Hello,

We build lithography tools and need a prealigner for their wafer handler: a stage that grips a notched 200 mm wafer, turns it, reads its edge, and leaves the notch where our controller asks. Wafers arrive up to 10 mm off centre. We need 60 units a year.

The edge must be read in steps of 20 µm or finer and the angle to 0.01°, within 5 s a wafer. From our shuttle's plane the chuck must rise at least 1.5 mm and drop at least 3.5 mm. It may touch only the middle 65 mm of the wafer's back. The stage works in a cleanroom at 20 to 24 °C, under up to 500 lx, and must not shed particles onto the wafer. If power fails, the wafer must stay gripped and at its height.

It must fit 310 x 230 mm in plan and 270 mm in height, and weigh at most 6.5 kg. It bolts to an upright face of our frame, 58.5 mm from the spindle axis and turned 13° from the tool's long axis. The face takes six M6 screws (three columns 44 mm apart, two rows 26 mm apart) and two 5 mm pins midway between the rows. Along the face, the first column is 72 mm from the axis and the pins 63 and 165 mm; the shuttle's plane is 104.5 mm above the upper row. For fitting by hand, the unit should find a flat stop on our frame, 89 mm from the first column on the spindle's side and 49 mm below the lower row.

On site we must level it by 0.4° any way and shift the edge reader radially by 1 mm each way.

We supply 24, 12 and 5 V and the motor current through one 26-way high-density D-sub, and air at 5 bar and vacuum at 70 kPa below atmosphere through M5 fittings. Units travel upright in a crate that lets through 15 g.

We assume the usual instrument maker's shop: machining, sheet metal, printing and assembly, with outside foundries, moulders, forgers, extruders, heat treaters, platers, spring makers and board houses.

**Design reasoning**

## What an off-centre wafer asks for

With 10 mm of offset and a notch about 1 mm deep, the edge wanders between radius 89 and 110. The reader must cover that band and its supports must stay outside it. The chuck must be small, so that the wafer's edge overhangs into the reader.

Other load cases:
- Carriage, spindle and wafer weigh about 20 N and must be lifted.
- A 55 g wafer brought to 120 rpm in 0.2 s needs 0.055 x 0.1²/2 x 63 = 0.02 N m.
- In the crate, 15 g acts on everything that is compliant.

## Choices that set the layout

| Question | Chosen | Rejected, and why |
|---|---|---|
| Reading the edge | Line sensor over a collimated beam | Camera over the whole wafer: 220 mm in 20 µm steps needs 11,000 pixels across |
| Path of the light | Lying on the deck, turned up by a mirror | Straight up: a 110 mm focal length puts the lamp inside the mounting wall |
| Turning | Direct torque motor with encoder | 200-step motor: 0.01° is 1/180 of a step |
| Guiding the lift | Two parallel leaf flexures | Ball guides: greased rolling contacts for a 6 mm stroke |
| Levelling | Deck on three balls in cone, vee and flat | Deck clamped between nuts: tightening bends it and shifts the level |

The result is a base bolted to the frame, a deck on three balls above it, and a spindle carriage hung from the deck. The deck carries lamp, reader, carriage and connectors, so levelling moves the instrument as one.

## Seeing the edge in a lit room

The line sensor has 2048 pixels of 14 µm, 28.7 mm in all, centred on radius 100. The nearest standoff's surface is at radius 119.9, so a wafer at 110 clears it by 9.9 mm. The throat between lamp tunnel and sensor plate is 17 mm high.

The deck forms the floor of the lamp tunnel, and it is bright. A black light stop therefore cuts off glancing reflections. A 650 nm band-pass filter keeps room light down and a 3% grey filter sets the level. The reader sits on a slide with 1.5 mm of travel each way, moved by a micrometer against a spring and clamped by two screws.

## Turning and gripping

Two 10 x 22 x 6 sealed bearings carry the shaft, 26.5 mm apart. An encoder of 10,800 lines gives 43,200 counts, or 0.0083°.

Vacuum reaches the turning shaft through a PEEK bush with 0.020 to 0.030 mm of gap a side, so the feed has no rubbing lip. The gap leaks. Two breather holes feed that leak with room air, so it is not drawn through the bearings.

The chuck is 38 mm across with a 34 mm cup. At an estimated 66 kPa it grips with 0.066 x π/4 x 34² = 60 N. At a friction of 0.15 and 18 mm radius that holds 0.16 N m. The motor is rated at 0.12 N m but peaks at 0.39, so the controller must limit it to 1.5 A with a wafer on, and always to the connectors' 3 A.

## A lift without sliding guides

An air cylinder of 9.3 mm bore gives π/4 x 9.3² x 0.5 = 34 N at 5 bar, against 20 N of weight and 3 N from the leaves at the top; weight brings the carriage down. Two adjustable screws stop it 2 mm above and 4 mm below the shuttle's plane.

The leaves are 0.3 mm strip that bends over 6 mm at each clamp; folded edges stiffen the middle. At 4 mm of drop over 74 mm, a hinge turns 0.054 rad. That gives 190,000 x 0.3 x 0.054 / 12 = 260 MPa on average and an estimated 310 MPa at the clamp, against a yield of 965 MPa. Each full stroke swings it by 310 x 6/4 = 465 MPa; fatigue life at the laser-cut edges is still to be worked out.

Sideways, the leaves alone are estimated to buckle at 11 g, short of the crate's 15 g. A yoke on the deck therefore stands about 0.1 mm clear of the bearing cap and catches it.

## Three balls and two springs

The vee and cone are 216 mm apart; the flat is 101 mm from their line. Each M6 x 0.5 adjuster moves 1 mm each way. Two springs hold the deck down. Each is compressed 8 mm, at 14 and 5.7 N/mm, for 112 and 46 N. Their caps tighten on the tie rods' ends and sit 1.5 mm clear of the base at mid-level, more than levelling takes up, so tightening them adds nothing to the load on the balls.

## What sixty a year means for each piece

A block for the base would be 244 x 153 x 114 mm, over 11 kg, for a piece of under 2 kg. Die-casting tools would not pay at 60. Sand casting suits the three large frames. It asks for 1° of draft, rounded roots, and 2 to 3 mm of stock on machined lands.

| Pieces | Material | Process |
|---|---|---|
| Base, deck, spindle housing | A356 | Sand cast, milled, chromated |
| Foot bracket, post, stop bracket, yoke, sensor plates and slide, micrometer block, anvil, lamp tunnel, manifold | 6061-T6 | Milled |
| Bearing cartridge and cap, motor can, standoffs, chuck | 6061-T6 | Turned; chuck hard anodised and lapped |
| Clamp bars | 6061-T6 | Laser cut |
| Sensor cover, connector brackets, locating tab, spring keeper, light stop | 5052-H32 | Laser cut, folded where needed |
| Flexures | 301 spring strip | Laser cut, folded, dowel holes reamed in a jig |
| Ball seats | 440C | Turned, hardened, ground |
| Shaft, hub, adjusters, tie rods, cleats | 303 | Turned; shaft seats ground |
| Adjuster bushes, spring caps, rest button | C360 brass | Turned |
| Seal bush | PEEK | Turned |
| Coil springs | 304 | Coiled |
| Sensor and lamp boards | FR4 | Etched, soldered |

The main bought parts are the motor, encoder, coupling, cylinder, micrometer head, bearings, valves, switches, optics, connectors and fasteners. The lift valve latches and the vacuum valve is normally open, which answers the power-failure demand while air and vacuum stay on.

## Order of assembly

1. Bond the bushes in the base; fit adjusters and balls.
2. Build shaft, bearings and seal bush into the cartridge; add cap and rotor.
3. Put the motor can through the housing's window, lower the cartridge, then slide in the stator. Add encoder and cylinder.
4. Fit post and stops, then both flexures on their dowels.
5. Fit ball seats and tie rods to the deck and set it on the post; set the yoke on shims; fit the chuck.
6. Add lamp, reader, connectors and valves.
7. Lower the instrument onto the balls. Fit springs and caps from below, then the foot bracket.

## Check against the brief

| Target | Verdict |
|---|---|
| Edge 20 µm, angle 0.01° | Met as steps of sensor and encoder: 14 µm, 0.0083°; finding the notch to 0.01° is to be tested |
| 10 mm off centre | Met: the sensor covers at least radius 88 to 112 at either end of its slide, and the nearest standoff is 9.9 mm clear |
| 5 s a wafer | To be tested; four strokes of 0.3 s, a scanning turn of 1 s and up to 0.5 s to place the notch make 2.7 s |
| Rise 1.5, drop 3.5 mm | Met: 2 and 4. Levelling can shift the chuck by up to 1 mm, so the stops are reset afterwards, to at most 2.5 up, where the yoke's lip leaves 2.8 |
| Middle 65 mm only | Met: a 38 mm chuck stays within the middle 58 mm of a wafer 10 mm off centre |
| 20 to 24 °C | The room's 4 K moves the reader 100 x 0.000023 x 4 = 0.009 mm, under one pixel; drift from the motor's heat is to be tested |
| 500 lx | To be tested; estimated at 4% of the sensor's range |
| No particles on the wafer | To be tested; motor, lift and bearings lie below it, but the motor's brushes shed carbon and the reader's hand-set slide lies above its edge |
| Power failure | Met while air and vacuum stay on; the buyer has yet to say whether they do |
| 310 x 230 x 270 mm | Met: 273 x 203 x 240, 242 high at full levelling |
| 6.5 kg | Estimated under 6; to be weighed |
| Frame's screws, pins and stop; D-sub; M5 ports | Met in place: columns at 72, 116 and 160 mm, rows 104.5 and 130.5 below the shuttle's plane, tab 89 and 49 from column and row; 26 contacts, two M5 threads. The pin holes, at 63 and 165, are both round, so their fit needs the frame's tolerances from the buyer |
| Levelling 0.4° | Met: 2 mm over 216 mm, the longest span between balls, gives 0.53° in the worst direction |
| Reader 1 mm each way | Met: 1.5 |
| 15 g in the crate | Not met yet: needs a packer at the flat seat, and a sideways knock above about 2 g unseats the deck until the spring caps stop it; one along the spindle can throw the carriage 6 mm from stop to stop. Before release the design must gain clamps and packers that hold the deck to the base, clear of all three balls, and the carriage to the deck for the journey, and pass a test in the crate. Still to be worked out is where they grip, and how they take about 15 x 40 = 600 N from the deck and all it carries, of which 15 x 20 = 300 N comes from the carriage. The model does not have these clamps and packers yet |

Weak spots still open:
- Loss of air lowers the chuck, and loss of vacuum frees the wafer. Unless both supplies outlast a power failure, each needs a check valve and a reservoir.
- The flat seat's ball would dent it from about 11 g along the spindle, so the seat must travel clear of its ball, and the unit is levelled again on site.
- The larger hold-down spring reaches an estimated 570 of an allowed 590 MPa if the deck is lifted to its stop; the wire's strength must be certified, or the stress lowered, before release.
- Moving the lower stop means checking the yoke's gap again.
- At the seal's widest gap the grip falls; estimated vacuum at the chuck is then 54 kPa. That holds 0.16 x 54/66 = 0.13 N m against the motor's 0.12, so slip at 1.5 A is still to be tested; if it slips, the current limit must come down.

design.py (build123d, millimetres) builds the pieces and their assembly, and ends with product, the parts list, where each made piece names the folder of its shop programs. Its other words: bodies: what moves as one, the first standing still; joins: how the copies of a body hold; joints: a tree, each at 0 in the pose drawn; after: joints that move first; holds_by: the pair that keeps a setting, or hand, or load; stops: copies that meet at the end of a range; followers: pushed along until they touch; springs: their two ends; cables: drawn only; order: each copy with the way it comes from, and how far; show: about six seconds of the product at work; stands: false if it is held, hung or bolted down; mounted: what a wall, door or bench holds; along: threaded on before the wire is fixed; part_of: the larger machine; yearly: how many are made in a year; spec: the ratings, loads, sizes and flows of such a product; turn: leaves its place by turning; drives: what moves each axis; tools: tool points with their payload; harnesses: wires and cables with their ends, holds and runs, cut to length; tolerances: datums, sizes and fits that matter, by piece. Part 1 of 5:

FILE: design.py
"""Wafer prealigner for 200 mm wafers: a vacuum spindle on a flexure lift and a CCD edge sensor, on a deck that is levelled on three balls."""
from math import atan2, cos, degrees, pi, radians, sin, sqrt, tan

from build123d import *


# Frames. Pieces are drawn in UNIT: the origin is the middle of the encoder's seat, Z runs down the spindle away
# from the wafer, X along the long side wall. The product lies on that wall. SENSOR and MOUNT are UNIT turned about Z.
AXIS_HEIGHT = 71
SENSOR_ANGLE = 45
MOUNT_ANGLE = 13
UNIT = Plane(origin=(0, 0, AXIS_HEIGHT), x_dir=(0, 1, 0), z_dir=(1, 0, 0)).location
SENSOR = UNIT * Rot(0, 0, SENSOR_ANGLE)
MOUNT = UNIT * Rot(0, 0, MOUNT_ANGLE)
UP = (0, 0, -1)
DOWN = (0, 0, 1)
PLUS_X = (1, 0, 0)
MINUS_X = (-1, 0, 0)
PLUS_Y = (0, 1, 0)
MINUS_Y = (0, -1, 0)


def polar(r, angle):
    return (r * cos(radians(angle)), r * sin(radians(angle)))


def circle_of(r, count, start):
    return [polar(r, start + 360 * k / count) for k in range(count)]


def swung(point, angle):
    """A point or rounded corner of SENSOR or MOUNT, in UNIT."""
    return (*tuple(Vector(*point[:2]).rotate(Axis.Z, angle))[:2], *point[2:])


def mirrored(half):
    return half + [(u, -v, *r) for u, v, *r in half[::-1]]


PITCH = {2.5: 0.45, 3: 0.5, 4: 0.7, 5: 0.8, 6: 1}
CLEAR = {2.5: 2.9, 3: 3.4, 4: 4.5, 5: 5.5}
M3_COUNTERBORE = 6
FLAT_HEAD = 2.24
DRAFT = 1
CAST_EDGE = 1.5
CAST_BLEND = 2.2
CAST_FILLET = 3
CAST_STOCK = 3
LEAN = tan(radians(DRAFT))
PRESS = 0.03
DOWEL_GRIP = 0.02
DOWEL_SLOT_PLAY = 0.04  # a dowel's slot is so much wider than the dowel
DOWEL_SLOT_RUN = 1  # and so much longer
DOWEL_SLOT_DEEP = 5
EDGE_BREAK = 0.3  # chamfer on the castings' machined edges, which are drawn square
BOND = 0.06  # a bonded shank is so much under its hole

# Levelling mount: x, y and the height of the ball's centre under the vee, the flat and the cone
BALLS = [(-52, -47, -45.5), (37, 56.5, -45.5), (164, -40, 7.5)]
BALL_D = 6
LEG_BELOW_BALL = 9.5
BOSS_ABOVE_BALL = 3.3
ADJUSTER_D = 6
ADJUSTER_PITCH = 0.5
ADJUSTER_HEX = 7
ADJUSTER_THREAD_END = 26
ADJUSTER_RELIEF_D = 5.2
THREAD_RELIEF = 1.5
CUP_APEX = BALL_D / sqrt(2)
CUP_R = 2.3
KEY_SOCKET = 3
KEY_SOCKET_DEEP = 3.5
LONG_ADJUSTER = 110.5
SHORT_ADJUSTER = 68
LEVEL_TRAVEL = 1
BUSH_HEAD_D = 14
BUSH_HEAD = 6
BUSH_D = 10
BUSH_SHANK = 12
GRIP_D = 13.2
GRIP_WIDE = 0.5
GRIP_GROOVES = (-5, -4, -3)
LOCK_ANGLE = 250
BUSH_TURNS = (0, 150, 0)  # each bush is bonded with its lock screw outward
LOCK_HEIGHT = -2.6
NECK_D = 4.6  # the lock screw bears here, off the thread, and ends the travel
NECK = [LEG_BELOW_BALL + LOCK_HEIGHT + side * (1.5 + LEVEL_TRAVEL) for side in (-1, 1)]
SEAT_D = 12
SEAT_SHANK_D = 9  # under the heads of vee and cone
SEAT_SHANK = 4.5
SEAT_HOLES = (SEAT_SHANK_D, SEAT_D, SEAT_SHANK_D)
SEAT_DEEP = 5
SEAT_HIGH = 1.6
CONE_HIGH = 4.2  # its rim keeps the loose ball in
SEAT_SLOPE = 45
CONE_RELIEF_D = 3.2  # room for the grinding wheel
VEE_RELIEF = 1.5
RELIEF_FLOOR = -1.5
SPRINGS = [(89, -44), (80, 46)]
SPRING_BOSS = -56
ROD_D = 4
ROD_TOP = SPRING_BOSS - 6
ROD_THREAD = 16  # from each end
ROD_DOG_D = 3
ROD_DOG = 3
SIDE_SPRING = (12, 2, 10)  # outside, wire and active coils
DECK_SPRING = (11, 1.5, 9)
SPRING_FREE = 38
SPRING_LONG = 30
LIFT_OFF_STOP = 73  # the base's shoulder over each spring cap
LIFT_OFF = 1.5  # more than levelling takes up, so that no cap bears on the base while the deck is seated
SPRING_FOOT = LIFT_OFF_STOP + LIFT_OFF
SPRING_ROOF = SPRING_FOOT - SPRING_LONG
SPRING_CAP_D = 17
SPRING_CAP_HEAD = 2
SLEEVE_D = 7.5
SLEEVE_LONG = 26
SLEEVE_THREAD = 11
SLEEVE_HOLE = 13
ROD_END = SPRING_FOOT - SLEEVE_LONG + SLEEVE_HOLE

# Base
SIDE = -57.5
BASE_FRONT = -62.5
BASE_REAR = 181
BASE_WALL = 7.5
BASE_PARTING = 54
BASE_FLOOR = 67
BASE_STEP = 69.5
BASE_BOTTOM = 78
LEG_FOOT = 58
LEG_TOP = BALLS[0][2] + LEG_BELOW_BALL
SHORT_LEG_TOP = BALLS[2][2] + LEG_BELOW_BALL
WEB_TOP = 16
BASE_SILL = 28
FAR_LEG_D = 14.6
LEG_BLEND = 4
LEG_FACING_D = 60
SPANNER_ROOM_D = 12
PAD_FROM = 50  # the mounting pad and its gusset, in MOUNT
PAD_TO = 173
PAD_FACE = 58.5
PAD_WALL = 56
PAD_THICK = 9.5
PAD_TOP = 0.5
PAD_BLEND = [(PAD_FROM - 5, PAD_WALL - 1), (PAD_FROM - 0.5, PAD_WALL, CAST_BLEND), (PAD_FROM + 1, PAD_FACE + 2), (PAD_FROM + 4, PAD_WALL - 3), (PAD_FROM - 5, PAD_WALL - 3)]
GUSSET = [(108, 53), (152, 1), (168, 53)]
GUSSET_TOP = 47
ROOM_SIDE = SIDE + BASE_WALL
ROOM_FRONT = BASE_FRONT + BASE_WALL
ROOM_REAR = BASE_REAR - BASE_WALL
ROOM_FAR = 47
ROOM_PAD = PAD_FACE - PAD_THICK - (BASE_FLOOR - BASE_PARTING) * LEAN
BASE_OUTLINE = [(BASE_FRONT, SIDE, 10.5), (161, SIDE, 5), (BASE_REAR, -37, 5), (BASE_REAR, 14, 12), swung((112, PAD_WALL, 6), MOUNT_ANGLE), swung((44, PAD_WALL, 9), MOUNT_ANGLE),
                (26, 57, 8), (-4.5, 55, 4), (BASE_FRONT, 15.5, 2.5)]
BASE_ROOM = [(ROOM_FRONT, -33, 3.5), (-41, -33, 9), (-41, ROOM_SIDE, 3.5), (154, ROOM_SIDE, 3.5), (154, -30, 10), (ROOM_REAR, -30, 3.5), (ROOM_REAR, 10.5, 6),
             swung((108, ROOM_PAD, 4), MOUNT_ANGLE), swung((60, ROOM_PAD, 4), MOUNT_ANGLE), (46, ROOM_FAR, 9), (ROOM_FRONT, ROOM_FAR, 4)]
NEAR_LEG_ROOM = [(-75, -52, 5), (-63.5, -52, 5), (-60.2, -38.5, 8), (-25, -38.5, 5), (-25, 30, 5), (-75, 30, 5)]
# The walls fall away from the legs as sloping webs: corners (along the wall, z) of their rims
SIDE_WEB = [(-31.5, LEG_TOP - CAST_STOCK), (43.5, BASE_SILL, 6), (142, BASE_SILL, 6), (156.5, SHORT_LEG_TOP - CAST_STOCK), (BASE_REAR, SHORT_LEG_TOP - CAST_STOCK)]
REAR_WEB = [(-36, SHORT_LEG_TOP - CAST_STOCK), (-30, SHORT_LEG_TOP - CAST_STOCK), (-16, BASE_SILL, 6), (90, BASE_SILL)]
FAR_WEB = [(50, WEB_TOP), (60, WEB_TOP, 6), (76, BASE_SILL, 6), (85, BASE_SILL)]
FRONT_WEB = [(-32, WEB_TOP), (-30, WEB_TOP, 3), (14.5, BASE_FLOOR, 3), (40, BASE_FLOOR)]
FLOOR_STEP = [(-75, -2), (1, -22, 8.5), (14.5, -71), (-20, -62), (-75, -62)]
CORNER_STEP = [(-69, -30), (-31, -64.5)]
WALL_FLAT = (-42, -29, 39, 46, 1.6)
WALL_FLAT_FACE = SIDE + 1.8
LEG_FLAT = [(-62.5, -40), (-55.6, -58)]
LEG_FLAT_LONG = 16
BUSH_HOLE = BUSH_SHANK + 1
LEG_BORE = 9
WELL_BOSS_D = 24  # each spring stands in a well that opens downward
WELL_TOP = 39
WELL_D = 15
WELL_MOUTH_D = 21
ROD_HOLE = 6.5
ROD_LEAD_IN_D = 11
PAD_HOLES = [(72 + 44 * k, z) for k in range(3) for z in (12, 38)]  # M6, to the host's frame
PAD_THREAD = PAD_THICK + 2
PAD_DOWELS = [(63, 25), (165, 25)]  # H7, for the host's ISO 2338 pins
PAD_DOWEL_D = 5

# Foot bracket, in MOUNT
FOOT_BOTTOM = 101
FOOT_FLOOR = 95
FOOT_SCREW_SEAT = 90
FOOT_CORNER = 4.2
FOOT_SIDE = -59
FOOT_CHEEK = -55
FOOT_NOSE = -48
FOOT_ARCH_BACK = -42
FOOT_LUG = -2
FOOT_OUTLINE = [(0, FOOT_NOSE, 1), (10, FOOT_NOSE, FOOT_CORNER), (10, FOOT_CHEEK, 2), (29, FOOT_CHEEK, 12), (39, FOOT_SIDE, 2), (91, FOOT_SIDE, 2), (120, -49, 3), (65, 51, 3), (FOOT_LUG, 51, 2.5)]
FOOT_FRONT = [(FOOT_LUG, 37, 10), (0, 22, 10)]
FOOT_ROOM = [(*p, FOOT_CORNER) for p in ((13, -28), (24, -34), (24, -47), (94, -47), (94, -24), (58, 40), (13, 40))]
FOOT_WINDOW = [(*p, FOOT_CORNER) for p in ((40, -16), (75, -42), (88, -42), (88, -24), (58, 29), (40, 29))]
FOOT_LEDGE = [(FOOT_LUG, 37, FOOT_CORNER), (-10, 37, 3), (-10, 7, 3), (0, 7, FOOT_CORNER)]
FOOT_ARCH = [(23, BASE_BOTTOM - 5), (23, 91.5, 3.2), (40, 91.5, 20), (57, 94.3, 12), (91, 91, 3.2), (96, 84, 3.2), (96, BASE_BOTTOM - 5)]
FOOT_CHAMFER = 0.6
FOOT_COUNTERBORE = 10
KEY_WAY_D = 6
FOOT_SCREWS = [(7, 43), (16, -41), (105, -43)]
FOOT_DOWELS = [(6, 0), (101, -31)]
FOOT_DOWEL_D = 4
FOOT_DOWEL_LONG = 12
TAB_SEAT = 86
TAB_THICK = 2
TAB_GAP = 0.2
TAB_SCREWS = [(-6, y) for y in (30, 12)]
TAB_OUTLINE = [(FOOT_LUG - TAB_GAP, 43.5, 0.5), (-8.5, 43.5, 1), (-17, 31, 1), (-17, 7, 1), (-TAB_GAP, 7, 0.5), *[(x - TAB_GAP, y, r) for x, y, r in FOOT_FRONT[::-1]]]
BUTTON_AT = (64.5, -53)
BUTTON_D = 11
BUTTON_HIGH = 4.5
BUTTON_CROWN = 3.5
BUTTON_STEM_D = 4
BUTTON_STEM = 5
EARTH_AT = (5, FOOT_NOSE, 89)  # M4, for the host's earth lead
EARTH_THREAD = 9
CLIP_AT = (18, FOOT_CHEEK, 96.5)  # M4, for the host's cable clip
CLIP_THREAD = 4.5

# Deck
PANEL_TOP = -76
DECK_PARTING = -71.5
DECK_TOP = -68.5
DECK_UNDER = -64.5
ARM_UNDER = -63.2
DECK_PAD = -62
NEAR_SEAT = BALLS[0][2] - BOSS_ABOVE_BALL
DEEP_SEAT = BALLS[2][2] - BOSS_ABOVE_BALL
FRONT_RIM = -67.5
ARM_RIM = -57
ARM_BACK_RIM = -59.5
RIB_RIM = -51
DECK_ROUND = 0.8
DECK_FILLET = 2.5
DECK_FRONT = -66.5
DECK_SIDE = -59.5
DECK_REAR = 189.5
DECK_EDGE = 61.5
DECK_BACK = 140.5  # the oblique back wall, in SENSOR
SIDE_LAND = DECK_SIDE + CAST_STOCK
END_LAND = DECK_REAR - CAST_STOCK
BACK_LAND = DECK_BACK - CAST_STOCK
SIDE_LAND_FROM = -37
INNER_FRONT = DECK_FRONT + 6.5
INNER_SIDE = SIDE_LAND + 6
INNER_REAR = END_LAND - 6
INNER_EDGE = DECK_EDGE - 7
INNER_BACK = BACK_LAND - 7
DECK_NOSE = [(0, DECK_EDGE, 10), (DECK_FRONT, DECK_EDGE, 22), (DECK_FRONT, -35.5, 2), (-54, DECK_SIDE, 1.5)]
DECK_OUTLINE = [(DECK_REAR, DECK_SIDE, 16), (DECK_REAR, DECK_BACK * sqrt(2) - DECK_REAR, 12), swung((DECK_BACK, -53, 3), SENSOR_ANGLE), swung((133, -45, 5), SENSOR_ANGLE), (61.5, 123, 4), *DECK_NOSE]
DECK_ROOM = [(INNER_FRONT, -38.5, 3), (-43.5, -38.5, 8), (-43.5, INNER_SIDE, 3), (152.5, INNER_SIDE, 3), (152.5, -28.5, 11.5), (INNER_REAR, -28.5, 3), (INNER_REAR, INNER_BACK * sqrt(2) - INNER_REAR, 6),
             (INNER_BACK * sqrt(2) - INNER_EDGE, INNER_EDGE, 6), (48, INNER_EDGE, 5), (41, 47.7, 8), (33, 47.7, 8), (26, INNER_EDGE, 5), (INNER_FRONT, INNER_EDGE, 16)]
ARM_ROOM = [(13.5, 66, 2.6), (41, 66, 7), (46, DECK_EDGE, 4), (107, DECK_EDGE, 3), *[swung(p, SENSOR_ANGLE) for p in ((119, 33.5, 3), (95, 33.5, 5), (90, 37.1, 5))]]
PANEL_STEP = [(1, DECK_SIDE - 3), (12.5, DECK_EDGE + 16)]
PANEL_LAP = 7
PANEL_OUTLINE = [(PANEL_STEP[0][0] + CAST_STOCK, DECK_SIDE), (PANEL_STEP[1][1] - DECK_EDGE, PANEL_STEP[1][1]), *DECK_NOSE]
CORNER_RELIEF = ((-64.7, -41.3), 31, 7, -59)
CORNER_RELIEF_DRAFT = 25
# The walls deepen toward the three seats: corners (along the wall, z) of their rims
SIDE_RIM = [(DECK_FRONT, NEAR_SEAT + CAST_STOCK), (-42, NEAR_SEAT + CAST_STOCK, 3), (-37, NEAR_SEAT - 0.8, 3), (-24, NEAR_SEAT - 0.8, 6), (174, DEEP_SEAT - 0.8, 6), (DECK_REAR, DEEP_SEAT - 0.8)]
NOSE_RIM = [(-45, NEAR_SEAT + CAST_STOCK), (-41, NEAR_SEAT + CAST_STOCK), (2.5, FRONT_RIM, 3), (DECK_EDGE, FRONT_RIM)]
FAR_RIM = [(-34, FRONT_RIM), (-28, FRONT_RIM, 3), (-13, ARM_RIM, 4), (19, ARM_RIM, 2), (21, RIB_RIM, 2), (55, RIB_RIM, 10), (96, ARM_BACK_RIM, 10), (126, ARM_BACK_RIM, 6),
           *SIDE_RIM[-2:]]
ARM_TIP_RIM = [(0, ARM_RIM), (62, ARM_RIM, 6), (70, ARM_BACK_RIM, 6), (122, ARM_BACK_RIM)]
ARM_ROOT = 68
DECK_RIBS = [((84.5, 1.5), 111, 4, 95.7), ((121, -9.2), 75, 4, 0)]  # middle, length, width and angle
DECK_RIB_TOP = -60
SEAT_BOSS_D = 15
SPRING_BOSS_D = 10
SCREW_BOSS_D = 9
BOSS_THREAD = 7.5
ARM_THREAD = 7.1
WALL_THREAD = 6
HOUSING_RELIEF = (-16, 54, -47, 47, 6.2)  # a clearance cut for the raised housing, which need not clean up
RELIEF_ROOF = DECK_UNDER - 0.5
POST_PAD = [(152, -23, 3), (INNER_REAR + 2, -23, 3), (INNER_REAR + 2, 5, 3), (164, 23.5, 3), (152, 23.5, 3)]
CHUCK_OPENING_D = 72
FLANGE_OPENING_D = 93
LOBE_D = 13
LOBE_R = 46
LOBE_ANGLE = 133

# Spindle housing
HOUSING_TOP = -62
WINDOW_TOP = -53.3
WINDOW_BOTTOM = -6.5
HOUSING_FRONT = -50
FRONT_WALL = -44.5
BACK_WALL = 47
HOUSING_BACK = 60
HOUSING_HALF = 46
NOSE_LOW = -36.5
NOSE_HIGH = 13.5
SEAT_PLATE_R = 47.4
WINDOW_R = 7
HOUSING_STOCK = 2
NEAR_SHOULDER = [(-35, NOSE_LOW - 0.3, 3), (-23, 0.5 - HOUSING_HALF, 15)]
FAR_SHOULDER = [(-22, HOUSING_HALF - 0.5, 10), (-32, 36)]
SEAT_SHOULDER = (-36, 31)
RIDGE_D = 10
RIDGE_AT = (44, -57.5)
RIDGE_FROM = -21
RIDGE_TO = 12
NOSE_PAD = [(-32.7, -39, 3.3), (NOSE_HIGH - 0.7, -39, 0.5), (NOSE_HIGH - 0.7, -32.2, 0.5), (-32.7, -32.2, 3.3)]
NOSE_PAD_HIGH = 0.3
CAN_ROOM_D = 88.5
CAN_ROOM = (-38, -8)
CLEAT_THREAD = 7.5
PILOT_D = 76.2  # servo pilot of a size 35 encoder

# Spindle
FLANGE_D = 90
FLANGE_TOP = -64.5
BARREL_D = 59
COLLAR_D = 70
COLLAR_TOP = -44
MOTOR_FACE = -39.5
CAP_D = 62
CAP_TOP = -73.5
NOSE_D = 30
NOSE_TOP = -71
BEARING_BORE = 10
BEARING_D = 22
BEARING_WIDE = 6
UPPER_BEARING = -70
LOWER_BEARING = -43.5
BEARING_MIDDLES = [z + BEARING_WIDE / 2 for z in (UPPER_BEARING, LOWER_BEARING)]
JOURNAL_D = BEARING_BORE + 0.005  # k5
JOURNAL_LIMITS = [-0.004, 0.002]  # 10 k5
SHOULDER_D = 18
SLIP = 0.02  # a pilot is so much under its bore
PILOT_END = HOUSING_TOP + 2
SPIGOT_END = MOTOR_FACE + 4.5
CAP_BORE = 11
CAP_SCREW_SEAT = CAP_TOP + 3.5
CAP_THREAD = 8
LAND_D = 13
LAND_TOP = UPPER_BEARING + BEARING_WIDE
SEAL_GAP = 0.02  # the least: the limits of bore and land only widen it
PASSAGE_D = 3
PORT_D = 1.6
VACUUM_Z = -48.5
VACUUM_ANGLE = 310
PORT_FACE = BARREL_D / 2 - 0.5
PORT_FACE_D = 6
CHANNEL_D = 2
SEAL_D = BEARING_D - 0.01  # a pilot in the bearings' own bore
SEAL_HALF = 10.1
SEAL_RECESS = 0.5
SEAL_LEAD_IN = 0.3
GALLERY = (-1.5, 6)  # along the seal bush from its middle
FEED_Z = LOWER_BEARING - SEAL_HALF
FEED_GROOVE_D = 10
FEED_GROOVE = 2
SEAL_RINGS = (-3.5, 8)
RING_GROOVE_D = 19.6  # for O-rings 19 x 1.5
RING_GROOVE = 2
BREATHER_GROOVE = (-8.5, -5.5)  # the seal draws its leak from here, and not through the bearings
SEAL_PILOTS = [BREATHER_GROOVE[0] - 0.5, *[z + side * (RING_GROOVE + 1) / 2 for z in SEAL_RINGS for side in (-1, 1)]]  # the lands between its grooves
BREATHER_GROOVE_D = 16
BREATHER_DUCTS = circle_of(8.15, 2, 0)
BREATHER_DUCT_D = 1.5
BREATHER_Z = FEED_Z + sum(BREATHER_GROOVE) / 2
BREATHER_ANGLES = (30, 60)
BREATHER_SLOPE = 8
BREATHER_D = 2.5
UNDERCUTS = [(BREATHER_Z, 1.4), (VACUUM_Z, 1.1)]  # middle and half width: the O-rings pass clear of the cross holes' edges
UNDERCUT_D = BEARING_D + 0.7
UNDERCUT_RAMP = 0.8
SHAFT_TOP = -86
ROTOR_END = -22.5
STUB_TOP = -18.2
SHAFT_END = -12
STUB_D = 6.35
NUT_D = 8
NUT_PITCH = 0.75
NUT_RELIEF_D = 6.8
HUB_FLAT = 4.5
HUB_FLAT_LONG = 5
STUB_FLAT = 2.8
STUB_FLAT_LONG = 5.5
CENTRE_DEEP = 2
WHEEL_RELIEF_D = 9.6
WHEEL_RELIEFS = [(LAND_TOP - 1, LAND_TOP), (LOWER_BEARING, LOWER_BEARING + 1)]
KEY_WIDE = 3  # DIN 6885 A 3 x 3 x 10
KEY_LONG = 10
KEY_Z = -30
KEY_FLOOR = 3.2
FLANGE_SCREWS = circle_of(42, 4, LOBE_ANGLE)
CAP_SCREWS = circle_of(22, 4, 0)
MOTOR_SCREWS = circle_of(31.5, 3, 90)
CAN_D = 87
CAN_NECK_D = 69
CAN_TOP = -35
CAN_END = -10.5
MOTOR_SCREW_SEAT = -23.5
STATOR_D = 50
STATOR_BORE = 34
STATOR_TOP = SPIGOT_END
ROTOR_TOP = STATOR_TOP + 0.5
STATOR_END = -21
STATOR_SCREWS = [(292, -24.5), (278, -30)]
COUPLING_D = 16
COUPLING_TOP = -18
COUPLING_END = -1
COUPLING_SCREWS = (-15, -4)
ACCESS_ANGLE = 60
ACCESS_D = 4
HUB_D = 35
HUB_TOP = -88.5
HUB_END = -74.5
HUB_SCREW_Z = -82
HUB_SCREW_ANGLE = 220
HUB_RECESS_D = 7
HUB_RECESS = 3
HUB_PILOT_D = 10
HUB_PILOT = 1.5
HUB_THREAD = 6
FACE_GROOVE = 0.75  # for O-rings of 1 cord
SHAFT_RING_D = 7.5
CHUCK_RING = (28, 31)
CHUCK_D = 38
CHUCK_TOP = -92.5
CUP_D = 34
CUP_DEEP = 0.5
CUP_LAND = (8, 11)
CUP_CHANNEL = 2
CHUCK_RECESS = HUB_PILOT + 0.3
CHUCK_SCREWS = circle_of(10, 3, 40)
ENCODER_D = 88.9
ENCODER_FLANGE_D = 90.4
ENCODER_FLANGE = 2.4
COVER_TOP = 7.5
ENCODER_END = 61
ENCODER_GROOVE_D = 85.8
ENCODER_SHEET = 1.2
ENCODER_ROUND = 4
ENCODER_PILOT = 3
ENCODER_DECK = 18
ENCODER_STUB = 7
CODE_DISC_D = 72
CODE_DISC = (22, 24.5)
READ_HEAD = (24, 41, -7, 7, 1)
READ_GAP = 0.3
ENCODER_BOARD_Z = 33
COVER_SCREW_Z = 13
COVER_SCREW_HEAD = 5.6
COVER_SCREW_ANGLES = (40, 130, 220, 310)
CLEAT_D = 9
CLEAT_HIGH = 4
CLEAT_FLAT = 2.35
CLEAT_HOLE = 2.7
CLEAT_RIB = 1.5  # the heel bears only from here outward, beyond the screw
CLEAT_RELIEF = 0.3
CLEAT_HEEL = [(CLEAT_FLAT, -3.7, 0.3), (CLEAT_FLAT, CLEAT_FLAT, 2), (-CLEAT_FLAT, CLEAT_FLAT, 2), (-CLEAT_FLAT, -1, 2), (0.4, -3.7, 1)]
CLEAT_R = ENCODER_FLANGE_D / 2 + CLEAT_FLAT + 0.1
CLEAT_ANGLES = (180, 300, 60)
CLEAT_TURN = -15

# Lift
LIFT_UP = 2
LIFT_DOWN = 4
UPPER_FLEXURE = -52
LOWER_FLEXURE = 50
FLEXURE_THICK = 0.3
FLEXURE_HINGE = 6  # the length that bends at each clamp; between them both edges are folded
FOLD_HALF = 25
FOLD_HIGH = 6
FOLD_RADIUS = 4 * FLEXURE_THICK
FOLD_ROOT = FOLD_HALF - FOLD_RADIUS - FLEXURE_THICK
CLAMP_WIDE = 12
CLAMP_THICK = 3
WIDE_HALF = 32
POST_HALF = 22
POST_FRONT = 140
POST_BACK = 154
POST_HEEL = 153
POST_TOE = 175
POST_FOOT = DECK_PAD + 24
POST_CORNER = [(POST_TOE, 4), (157, POST_HALF)]  # cut off along the deck's back wall
POST_LAND = [(*p, 6.2) for p in ((POST_FRONT + 2, -28), (POST_TOE + 3, -28), (POST_TOE + 3, 4), (156, 26), (POST_FRONT + 2, 26))]
POST_PROFILE = [(POST_FRONT, UPPER_FLEXURE), (POST_HEEL, UPPER_FLEXURE), (POST_HEEL, DECK_PAD), (POST_TOE, DECK_PAD), (POST_TOE, POST_FOOT), (POST_BACK, POST_FOOT),
                (POST_BACK, LOWER_FLEXURE), (POST_FRONT, LOWER_FLEXURE)]
FOLD_SPAN = (HOUSING_BACK + FLEXURE_HINGE, POST_FRONT - FLEXURE_HINGE)
BAR_THREAD = 8
BRACKET_THREAD = 9
BRACKET_SEAT = POST_FRONT + 1.5  # the floor of the groove that squares the stop bracket
BRACKET_PLAY = 0.08  # at each flank of that groove, so that the bracket always seats on its floor
MOVING_SCREWS = [(HOUSING_BACK - CLAMP_WIDE / 2, y) for y in (-16, 0, 16)]
MOVING_DOWELS = [(HOUSING_BACK - CLAMP_WIDE / 2, y) for y in (-26, 26)]
FIXED_SCREWS = [(POST_FRONT + CLAMP_WIDE / 2, y) for y in (-10, 0, 10)]
FIXED_DOWELS = [(POST_FRONT + CLAMP_WIDE / 2, y) for y in (-17, 17)]
LEAF_DOWEL_D = 3
LEAF_DOWEL_LONG = 8
LEAF_DOWEL_DEEP = 7  # its hole
LEAF_HOLE = LEAF_DOWEL_D + 0.01
POST_SCREWS = [(159, -9), (159, 7), (170, -17), (170, -1)]
POST_DOWELS = [(158, -17), (158, 14)]
POST_DOWEL_D = 4
POST_DOWEL_LONG = 12
POST_DOWEL_DEEP = 9  # its hole
CYLINDER_X = 73.5
CYLINDER_D = 14.3
CYLINDER_BORE = 9.3
CYLINDER_TOP = -38
CYLINDER_SEAT = -9
CYLINDER_TURN = 140
AIR_Z = -34
LIFT_ARM_TOP = -26
LIFT_ARM_END = -3
LIFT_ARM_TIP = 85
LIFT_ARM_HALF = 14
FINGER_TIP = 102
FINGER_Z = -15
FINGER_HALF = 3  # half its thickness
CYLINDER_POCKET_D = 14.5
CYLINDER_NOSE_HOLE = 8.2
NUT_LAND = 63.5
FLEXURE_STEP = HOUSING_BACK - CLAMP_WIDE - 0.5
STOP_PIN_HOLE = 4.98
STOP_X = 97
STOP_PIN_LONG = 8
LOWER_STOP_LONG = 30
BUFFER_D = 3
BUFFER_LONG = 2
JAW_TOP = -32
BRACKET_UNDER = 16
ROD_SEAT = 26
TOE_END = 32
BRACKET_HALF = 8
BRACKET_SCREWS = (7, 15)
UPPER_JAW = -25
LOWER_JAW = 3
ROD_SLOT = 3.1
CUTTER_CORNER = 3.2
JAW_TIP = 92
WEB_FRONT = FINGER_TIP + 1
TOE_TIP = 68
SHIN_FRONT = 82.5
SHIN_BACK = 89.5
KNEE = 4.5
BRACKET_ROOT = 19
CYLINDER_WALL = 2
CYLINDER_NOSE_D = 8
CYLINDER_NOSE_END = 2
PISTON_TOP = -28
PISTON_END = -15
PISTON_GAP = 0.008  # a piston that is matched to its glass
PISTON_ROD_D = 1.6
SWIVEL_D = 4
SWIVEL_TOP = 13.5
SWIVEL_NECK = 17
STUD_HEX_TOP = 21
STUD_END = TOE_END + 3.5
SWITCH_FACE = 102.6
SWITCH_LONG = 20
WEB_BACK = 111
SWITCHES = (-19, -9)

# Side stop: a vee on the deck, just clear of the bearing cap
YOKE_GAP = 0.1  # set on 0.05 shims at the lower stop, where the flexures draw the cap nearest
YOKE_ANGLE = 65  # the flanks meet the cap so far to each side of X
YOKE_TOP = DECK_TOP - 3
YOKE_LIP = DECK_TOP + 1.2  # reaches into the deck's opening, to the lowered cap
YOKE_LIP_D = 88
YOKE_FLANK = [swung((CAP_D / 2 + YOKE_GAP, along, r), YOKE_ANGLE) for along, r in ((3, 0.5), (-22, 6.2))]
YOKE_OUTLINE = [*mirrored(YOKE_FLANK), (11, -42, 3), (45, -42, 10), (68, -32, 6), (68, 28, 6), (32, 65, 6), (14, 65, 3)]
YOKE_SCREWS = [(24, 59), (62, 26), (62, -26)]  # the first in the far rim, the others in bosses
YOKE_HOLE = 5  # with room to set the gap
YOKE_HEAD_ROOM = 7  # over the flange screws
M4_WASHER = (9, 4.3, 0.8)  # ISO 7089

# Sensor head, in SENSOR
WAFER_R = 100
FOOT_PLATE_TOP = -72.5
PLATE_UNDER = -99
PLATE_TOP = -103.5
SLIDE_TOP = -108.5
STANDOFF_D = 9.5
STANDOFFS = [(119, 37), (160, -1), (135, -42)]
FOOT_PLATE_SCREWS = [(99, 38), (124, 0), (124, -28)]
SENSOR_DOWELS = [(108, 38), (124, -38)]
SENSOR_DOWEL_D = 3
SENSOR_DOWEL_LONG = 8
FOOT_PLATE_OUTLINE = [(94, 11, 2), (119, 11, 3.2), (119, -50, 2), (170, -50, 5), (170, -4, 5), (156, 11, 5), (128, 24, 5), (124, 42.5), (97, 42.5), (94, 39.5)]
PLATE_OUTLINE = [(80, -73, 2), (126, -73, 3), (176, -24, 5), (167, 1, 6), (150, 11, 3.2), (144, 44, 4), (95.5, 44), (92, 40.5), (92, 35.5, 3.2), (80, 35.5),
                 (80, 17), (126, 17, 3.2), (126, -12, 3.2), (80, -12)]
SLIDE_OUTLINE = [(57, -54, 2), (100, -54, 3.2), (100, -72, 2), (126, -72, 3), (143, -55.5, 3), (143, 44, 2), (95.5, 44), (92, 40.5), (92, 31, 3.2), (66, 31), (57, 22)]
SLIDE_WINDOW = (WAFER_R - 24, WAFER_R + 24, -9, 9, 3.2)
STANDOFF_THREAD = 10
PIN_HOLE = 3.98
PIN_SLOT = 4.04
SLIDE_TRAVEL = 1.5
SLIDE_SCREWS = [(99, 40), (119, -64)]
SLIDE_WASHER = (8, 4.3, 0.5)  # ISO 7092
GUIDE_PINS = [(85, -49.5), (133, -58)]  # close to the micrometer's line
SPRING_PIN = (122, -49.5)
SLIDE_SPRING_LONG = 18
SLIDE_SPRING_D = 4
SLIDE_SPRING_WIRE = 0.6
SLIDE_SPRING_FREE = 24
SPRING_SEAT = SPRING_PIN[0] - 2 - SLIDE_SPRING_LONG
SPRING_WINDOW = [(SPRING_SEAT, x, SPRING_PIN[1] - half, SPRING_PIN[1] + half, 1.6) for x, half in ((SPRING_PIN[0] + 5, 2.2), (SPRING_SEAT + 3.6, 3.6))]  # its guide and its square seat
KEEPER_OUTLINE = (100, 129, -53.5, -39.5, 1)
KEEPER_THICK = 1
KEEPER_SCREWS = [(x, -43) for x in (109, 120)]
MICROMETER_Y = -65
MICROMETER_Z = -116
BLOCK_FROM = 84
BLOCK_TO = 94
BLOCK_TOP = -124.5
STEM_D = 9.5
ANVIL_FACE = 102
BLOCK_HALF = 8
ANVIL_HALF = 7
ANVIL_LONG = 9
BLOCK_THREAD = 6.5
BLOCK_SCREWS = [((BLOCK_FROM + BLOCK_TO) / 2, MICROMETER_Y + y) for y in (-4.5, 4.5)]
ANVIL_TOP = -120
ANVIL_SCREWS = [(ANVIL_FACE + ANVIL_LONG / 2, MICROMETER_Y + y) for y in (-3.5, 3.5)]
BOARD_THICK = 1.6
BOARD_SPACER = 5
COVER_POST = 16
COVER_STUD = 10
BOARD_UNDER = SLIDE_TOP - BOARD_SPACER
BOARD_TOP = BOARD_UNDER - BOARD_THICK
BOARD_HOLES = [(x, y) for x in (65, 135) for y in (-46, 22)]
BOARD_OUTLINE = (-42, 41, -29, 52, 2)  # from the CCD's middle
BOARD_HOLE = 3.2
CCD_LONG = 41.6
CCD_ROW = 5.08  # 22-pin package, rows 0.4 inch apart
CCD_SEAT = 10
CCD_FACE = 13
CCD_WINDOW = (-17, 17, -3.5, 3.5)
CCD_GLASS = CCD_FACE + 0.7
FILTER_THICK = 0.5
CCD_LEAD_D = 0.5
CCD_LEAD_TIP = 6
CCD_PINS = [(k - 7.5) * 2.54 for k in (*range(6), *range(11, 16))]
HOOD_X = (52.5, 144)
HOOD_Y = (-55, 33)
HOOD_SHEET = 1
HOOD_INSIDE = BOARD_TOP - COVER_POST
CABLE_Y = -14
CABLE_WAY_HALF = 9
CABLE_WAY_TOP = -124
TRIMMER_AT = (84, -23)
TRIMMER_HOLE = 4
HOOD_SKIRT = SLIDE_TOP - 0.3
HOOD_FOLD = HOOD_INSIDE + HOOD_SHEET + 0.5
HOOD_GAP = HOOD_SHEET + 0.2
HOOD_TAB = -46
# The free edge of each of its four sides, as corners (along the side, z)
HOOD_SIDES = {"-X": [(HOOD_Y[0] + HOOD_GAP, HOOD_SKIRT), (HOOD_TAB, HOOD_SKIRT), (HOOD_TAB, BOARD_TOP), (HOOD_Y[1] - HOOD_GAP, BOARD_TOP)],
              "+X": [(HOOD_Y[0] + HOOD_GAP, HOOD_SKIRT), (CABLE_Y - CABLE_WAY_HALF, HOOD_SKIRT, 1), (CABLE_Y - CABLE_WAY_HALF, CABLE_WAY_TOP, 3),
                     (CABLE_Y + CABLE_WAY_HALF, CABLE_WAY_TOP, 3), (CABLE_Y + CABLE_WAY_HALF, HOOD_SKIRT, 1), (HOOD_Y[1] - HOOD_GAP, HOOD_SKIRT)],
              "-Y": [(HOOD_X[0], HOOD_SKIRT), (HOOD_X[1], HOOD_SKIRT)],
              "+Y": [(HOOD_X[0], BOARD_TOP), (67, BOARD_TOP), (67, HOOD_SKIRT - 2), (96, HOOD_SKIRT - 2), (96, HOOD_SKIRT), (HOOD_X[1], HOOD_SKIRT)]}

# Lamp tunnel, in SENSOR
TUNNEL_HALF = 18
TUNNEL_FROM = -126
TUNNEL_TO = 9
TUNNEL_TOP = -82
TUNNEL_ROOF = -79.5
BEAM_Z = -74.5
OPTIC_LONG = 30
OPTIC_HIGH = 10
LENS_Y = -18
TUNNEL_SCREWS = [(87, -100), (113, -100), (77.5, -25)]
TUNNEL_SCREW_SEAT = -72.5
TUNNEL_NEAR = WAFER_R - TUNNEL_HALF
TUNNEL_FAR = WAFER_R + TUNNEL_HALF
EAR_TIP = 73
TUNNEL_EAR = [(TUNNEL_NEAR, -20, 3.2), (EAR_TIP, -20, 2), (EAR_TIP, -30, 2), (TUNNEL_NEAR, -30, 3.2)]
OPTIC_ROOM = (WAFER_R - OPTIC_LONG / 2 - 0.2, WAFER_R + OPTIC_LONG / 2 + 0.2, LENS_Y, OPTIC_HIGH / 2)
OPTIC_RELIEF_D = 3
OPTIC_RELIEFS = [(x, y) for x in (OPTIC_ROOM[0] + 1, OPTIC_ROOM[1] - 1) for y in (OPTIC_ROOM[2] + 1, OPTIC_ROOM[3] - 1)]
BEAM_WAY = [(WAFER_R - 4, TUNNEL_FROM + 6, 3.2), (WAFER_R + 4, TUNNEL_FROM + 6, 3.2), (WAFER_R + 14.8, LENS_Y + 6, 3.2), (WAFER_R - 14.8, LENS_Y + 6, 3.2)]
SLIT_WIDE = 5
LIGHT_STOP_Y = -62
LIGHT_STOP_THICK = 1
LIGHT_STOP_WIDE = 25
LIGHT_STOP_END = DECK_TOP - 0.2
LIGHT_STOP_WINDOW = (19, 4)
STOP_GROOVE_WIDE = 5
STOP_GROOVE = ((WAFER_R, LIGHT_STOP_Y + STOP_GROOVE_WIDE / 2), LIGHT_STOP_WIDE + 0.4 + STOP_GROOVE_WIDE, STOP_GROOVE_WIDE)  # middle, length and width
LED_HOLE = 5.2
LAMP_THREAD = 7
LAMP_SPACER = 3
LAMP_SCREWS = (-13, 13)
LAMP_BOARD_OUTLINE = (-23, 23, -12.5, 5, 1)
LAMP_BOARD_HOLE = 2.7
LAMP_Y = TUNNEL_FROM - LAMP_SPACER
LAMP_SOCKET = (-12.6, -9)  # pin 1 of the Nano-Fit header
SOCKET_PEGS = [(-7.18, 0), (-7.18, 2.5)]  # from pin 1
PEG_HOLE = 1.7

# Connectors, on machined lands of the deck's walls
BRACKET_SHEET = 1.2
ANGLE_HALF = 19
SOCKET_X = 160
SOCKET_Y = -65.5
SOCKET_Z = -25
SOCKET_SCREW_OFFSET = 15
SIDE_SCREW_X = 169
SOCKET_FOOT = 14
SOCKET_NOTCH = 9.7
SOCKET_NOTCH_HALF = 10.5
HOST_SHEET = 1.5
HOST_FOOT = 15
HOST_LEG = 19.5
HOST_HALF = 20.5
HOST_X = END_LAND + 11.5  # a hood of 16 clears the screw heads
HOST_Y = -23.7
HOST_Z = -19
END_SCREWS = [(-14, -32), (-14, -6)]
DSUB_FLANGE = (12.5, 39.2)  # D-sub shell size A, IEC 60807
DSUB_WINDOW = (11.4, 28.8)  # its cut-out for rear mounting
DSUB_BODY = (10.7, 27.5, 2)
DSUB_HOLE = 3.1
DSUB_POSTS = (-16.65, 16.65)
DSUB_NOSE = (7.9, 25.4, 2.6)
DSUB_INSERT = (7.1, 24.5, 2.2)
DSUB_PLATE = 0.8
DSUB_FRONT = 6.8
DSUB_BACK = 9
JACK_POST = 4.8
JACK_STUD = 6
DSUB_CONTACTS = [(1.98 * row, 2.29 * (k + first)) for row, count, first in ((1, 9, -4.25), (0, 9, -3.75), (-1, 8, -3.25)) for k in range(count)]

# Valve manifold, on the deck's back wall, in SENSOR
MANIFOLD_THICK = 14
MANIFOLD_Y = (-104, -56)
MANIFOLD_TOP = -67
MANIFOLD_END = -35
PORT_THREAD = 5
CROSSING = 0.4
MANIFOLD_SCREWS = [(-100, -60), (-60, -60)]
VALVES = (-88, -72)  # chuck vacuum, lift air
VALVE_FACE = BACK_LAND + MANIFOLD_THICK
GALLERY_X = BACK_LAND + MANIFOLD_THICK / 2
VENT_X = BACK_LAND + MANIFOLD_THICK - 2.4
WORK_PORT = -52
VALVE_PORT_PITCH = 3.8
VALVE_PORT_D = 1.8
VALVE_SCREWS = (-4.85, 4.85)
VALVE_THREAD = 6.5
FEED_PORT = WORK_PORT - VALVE_PORT_PITCH
VENT_PORT = WORK_PORT + VALVE_PORT_PITCH
VALVE_WIDE = 15
VALVE_HIGH = 15
VALVE_HEAD = 9
VALVE_LONG = 42
SPOOL_X = 5.5
SPOOL_D = 5
SPOOL_WAIST_D = 1.6
SPOOL_TOP = -7.5
SPOOL_END = 24
SPOOL_STROKE = 2.8
NEEDLE_D = 6
NEEDLE_PORT = 6.5
NEEDLE_BODY = 10
NEEDLE_LONG = 19
NEEDLE_PITCH = 7
GAUGE_AT = (GALLERY_X, MANIFOLD_Y[0], -44)
GAUGE_LONG = 20

# Leads and their ties
OUTLET_ANGLE = 290
OUTLET_Z = 34
LAMP_LEAD_HOLE = (131, -36)
LAMP_LEAD_D = 10
GROMMET_BORE = 7.5
GROMMET_LIP = 1.5
BARB_LONG = 7  # for hose of 2 bore
BARB_COLLAR = 2.5
BARB_STUD = 3.5
BARB_BORE = 1.5
EXTENSION_LONG = 10  # brings the spindle's barb out to the housing's window
BARB = [(1, BARB_COLLAR), (1, 4.5), (1.3, 4.5), (0.9, BARB_LONG), (0, BARB_LONG)]
MOUNT_HIGH = 3.5
TIE_HOLE = 3
HOUSING_MOUNTS = [(53.5, 3, -20), (53.5, -12, 35)]  # x, z and turn on the housing's side
RIM_MOUNTS = (113, 162)  # x on the side wall's rim
BACK_MOUNT = (134, -120, SIDE_RIM[-1][1])  # under the back wall's rim, clear of the host's plug
FOOT_MOUNT = (143, -17, DECK_TOP)
PLATE_MOUNT = (162, CABLE_Y, PLATE_TOP)


# ---------------------------------------------------------------- features, each added to the open BuildPart
CUT = Mode.SUBTRACT


def outline(points):
    """A face through corners (u, v) or (u, v, radius)."""
    area = sum(p[0] * q[1] - q[0] * p[1] for p, q in zip(points, [*points[1:], points[0]]))
    with BuildSketch() as sketch:
        Polygon(*[p[:2] for p in points][::1 if area > 0 else -1], align=None)
        for p in points:
            if len(p) > 2:
                fillet(sketch.vertices().sort_by_distance((*p[:2], 0))[0], p[2])
    return sketch.face()

def rectangle(u0, u1, v0, v1, r=0):
    return [(u, v, r) if r else (u, v) for u, v in ((u0, v0), (u1, v0), (u1, v1), (u0, v1))]


def hexagon(across_flats):
    return circle_of(across_flats / sqrt(3), 6, 0)


def prism(points, start, end, axis="Z", mode=Mode.ADD, draft=0):
    """Extrudes an outline along an axis; its corners are (x, y), (x, z) or (y, z). Draft narrows it toward the end."""
    way = Vector({"X": PLUS_X, "Y": PLUS_Y, "Z": DOWN}[axis])
    face = points if isinstance(points, Face) else outline(points)
    face = Pos(way * start) * ({"X": Plane.YZ, "Y": Plane.XZ, "Z": Plane.XY}[axis] * face)
    way *= 1 if end > start else -1
    extrude(face if face.normal_at().dot(way) > 0 else -face, abs(end - start), dir=way, taper=draft, mode=mode)


def slot(at, long, wide, angle=0):
    with BuildSketch() as sketch:
        with Locations(at):
            SlotOverall(long, wide, rotation=angle)
    return sketch.face()


def dowel_slot(dowels, d, frame_angle):
    """The seat of the second of two dowels: it points at the first, and so sets only the angle."""
    (x0, y0), (x1, y1) = (swung(p, frame_angle) for p in dowels)
    return slot((x1, y1), d + DOWEL_SLOT_RUN, d + DOWEL_SLOT_PLAY, degrees(atan2(y1 - y0, x1 - x0)))


def round_face(at, d):
    with BuildSketch() as sketch:
        with Locations(at):
            Circle(d / 2)
    return sketch.face()


def turned(profile, at=(0, 0, 0), along=DOWN, mode=Mode.ADD):
    """Revolves corners (radius, z) about an axis."""
    revolve(Plane(at, z_dir=along).location * (Plane.XZ * outline(profile)), Axis(at, along), mode=mode)


def disc(d, z0, z1, bore=0, at=(0, 0), mode=Mode.ADD):
    turned(rectangle(bore / 2, d / 2, z0, z1), (*at, 0), mode=mode)


def bore(at, along, d, depth):
    turned(rectangle(0, d / 2, 0, depth), at, along, CUT)


def drill(at, along, d, depth):
    turned([(0, 0), (d / 2, 0), (d / 2, depth), (0, depth + 0.3 * d)], at, along, CUT)


def tap(at, along, d, depth):
    """A blind thread, with the tap drill's hole three pitches deeper."""
    drill(at, along, d - PITCH[d], depth + 3 * PITCH[d])
    bore(at, along, d, depth)


def countersink(at, along, d, depth, head_d=None):
    """For an ISO 10642 screw, unless the head is given."""
    head, hole = (head_d or FLAT_HEAD * d) / 2, CLEAR[d] / 2
    turned([(0, 0), (head, 0), (hole, head - hole), (hole, depth), (0, depth)], at, along, CUT)


def radial(r, angle, z):
    """A point on a cylinder, and the way in to its axis."""
    return (*polar(r, angle), z), (*polar(-1, angle), 0)


def cast_room(points, floor, mouth, radius):
    """A cast pocket: the outline is its floor's, and it opens with draft."""
    with BuildSketch() as wide:
        add(outline(points))
        offset(amount=abs(mouth - floor) * LEAN, kind=Kind.INTERSECTION)
    with BuildPart() as room:
        prism(wide.face(), mouth, floor, draft=DRAFT)
        fillet(room.faces().sort_by(Axis.Z)[-1 if floor > mouth else 0].edges(), radius)
    return room.part


def cast_pad(points, floor, top):
    """A drafted pad or boss that rises from a floor in a fillet."""
    face, rise = points if isinstance(points, Face) else outline(points), 1 if top > floor else -1
    root = floor - 0.05 * rise
    with BuildSketch() as skirt:
        add(face)
        offset(amount=CAST_BLEND + 0.3)
    with BuildPart() as pad:
        prism(skirt.face(), root - rise, root)
        prism(face, root, top, draft=DRAFT)
        fillet(pad.faces().filter_by(lambda land: land.inner_wires())[0].inner_wires()[0].edges(), CAST_BLEND)
    return pad.part


def cast_boss(at, d, floor, end):
    """A round boss that rises along Z from a floor, with draft and a fillet at its root."""
    rise = 1 if end > floor else -1
    root, r = floor - 0.05 * rise, d / 2 + abs(end - floor) * LEAN
    toe = r + CAST_BLEND + 0.1
    turned([(0, end), (d / 2, end), (r, root, CAST_BLEND), (toe, root), (toe, root - rise), (0, root - rise)], (*at, 0))


def round_edges(part, radius, *points):
    """Rounds the runs of edges that pass these points."""
    fillet([part.edges().sort_by_distance(p)[0] for p in points], radius)


def trim(rim, beyond, start, end, axis):
    """Cuts a wall back to its rim, from a height beyond it."""
    prism([(rim[0][0], beyond), *rim, (rim[-1][0], beyond)], start, end, axis, CUT)


def angle_section(u, v, leg_u, leg_v, t):
    """Bent sheet with its outer corner at (u, v), signed legs, and an inside radius of one thickness."""
    du, dv = (t if leg_u > 0 else -t), (t if leg_v > 0 else -t)
    return [(u, v, 2 * t), (u + leg_u, v), (u + leg_u, v + dv), (u + du, v + dv, t), (u + du, v + leg_v), (u, v + leg_v)]


# ---------------------------------------------------------------- base and levelling mount
def on_pad(x, z, out=0):
    return swung((x, PAD_FACE + out, z), MOUNT_ANGLE)


def base_casting():
    """As cast, with stock on the underside, the leg tops and the pad."""
    top, middle = LEG_TOP - CAST_STOCK, SPRINGS[0][0]
    with BuildPart() as part:
        for z in (top, BASE_BOTTOM + CAST_STOCK):
            prism(BASE_OUTLINE, BASE_PARTING, z, draft=DRAFT)
        add(cast_room(BASE_ROOM, BASE_FLOOR, top - 1, CAST_FILLET), mode=CUT)
        trim(SIDE_WEB, top - 1, SIDE - 1, SIDE / 2, "Y")
        trim(REAR_WEB, top - 1, FAR_WEB[-1][0] - 1, BASE_REAR + 1, "X")
        trim(FAR_WEB, top - 1, 0, 2 * PAD_FACE, "Y")
        round_edges(part, CAST_FILLET, *[(x, SIDE + BASE_WALL / 2, z) for x, z in SIDE_WEB[::3]], (BASE_REAR - BASE_WALL / 2, *REAR_WEB[1]))
        # The two long legs stand free above the webs
        turned([(FAR_LEG_D / 2, top), (FAR_LEG_D / 2 + (WEB_TOP - top) * LEAN, WEB_TOP, LEG_BLEND), (PAD_FACE, WEB_TOP), (PAD_FACE, top)], (*BALLS[1][:2], 0), mode=CUT)
        add(cast_room(NEAR_LEG_ROOM, WEB_TOP, top - 1, LEG_BLEND), mode=CUT)
        trim(FRONT_WEB, top - 1, BASE_FRONT - 1, BASE_FRONT / 2, "X")
        round_edges(part, CAST_EDGE, (middle, SIDE, BASE_SILL), (middle, ROOM_SIDE, BASE_SILL), (BASE_FRONT, -8, 41), (ROOM_FRONT, -8, 41), (-50, -39, top))
        # Mounting pad and its gusset
        prism([swung(p, MOUNT_ANGLE) for p in rectangle(PAD_FROM, PAD_TO, PAD_FACE - PAD_THICK, PAD_FACE + CAST_STOCK, CAST_BLEND)], BASE_PARTING, PAD_TOP, draft=DRAFT)
        prism([swung(p, MOUNT_ANGLE) for p in GUSSET], BASE_PARTING, GUSSET_TOP, draft=DRAFT)
        round_edges(part, CAST_BLEND, (127, 56, GUSSET_TOP), on_pad(140, GUSSET_TOP, -PAD_THICK), on_pad(117, (BASE_SILL + GUSSET_TOP) / 2, -PAD_THICK))
        round_edges(part, CAST_BLEND, (127, 56, BASE_PARTING))
        prism([swung(p, MOUNT_ANGLE) for p in PAD_BLEND], BASE_PARTING, WEB_TOP + CAST_EDGE, draft=DRAFT)
        # Bosses for the springs' wells
        with BuildPart():
            for p in SPRINGS:
                cast_boss(p, WELL_BOSS_D, BASE_FLOOR, WELL_TOP)
            split(bisect_by=Plane((0, SIDE + BASE_WALL / 2, 0), z_dir=PLUS_Y))
    return part.part
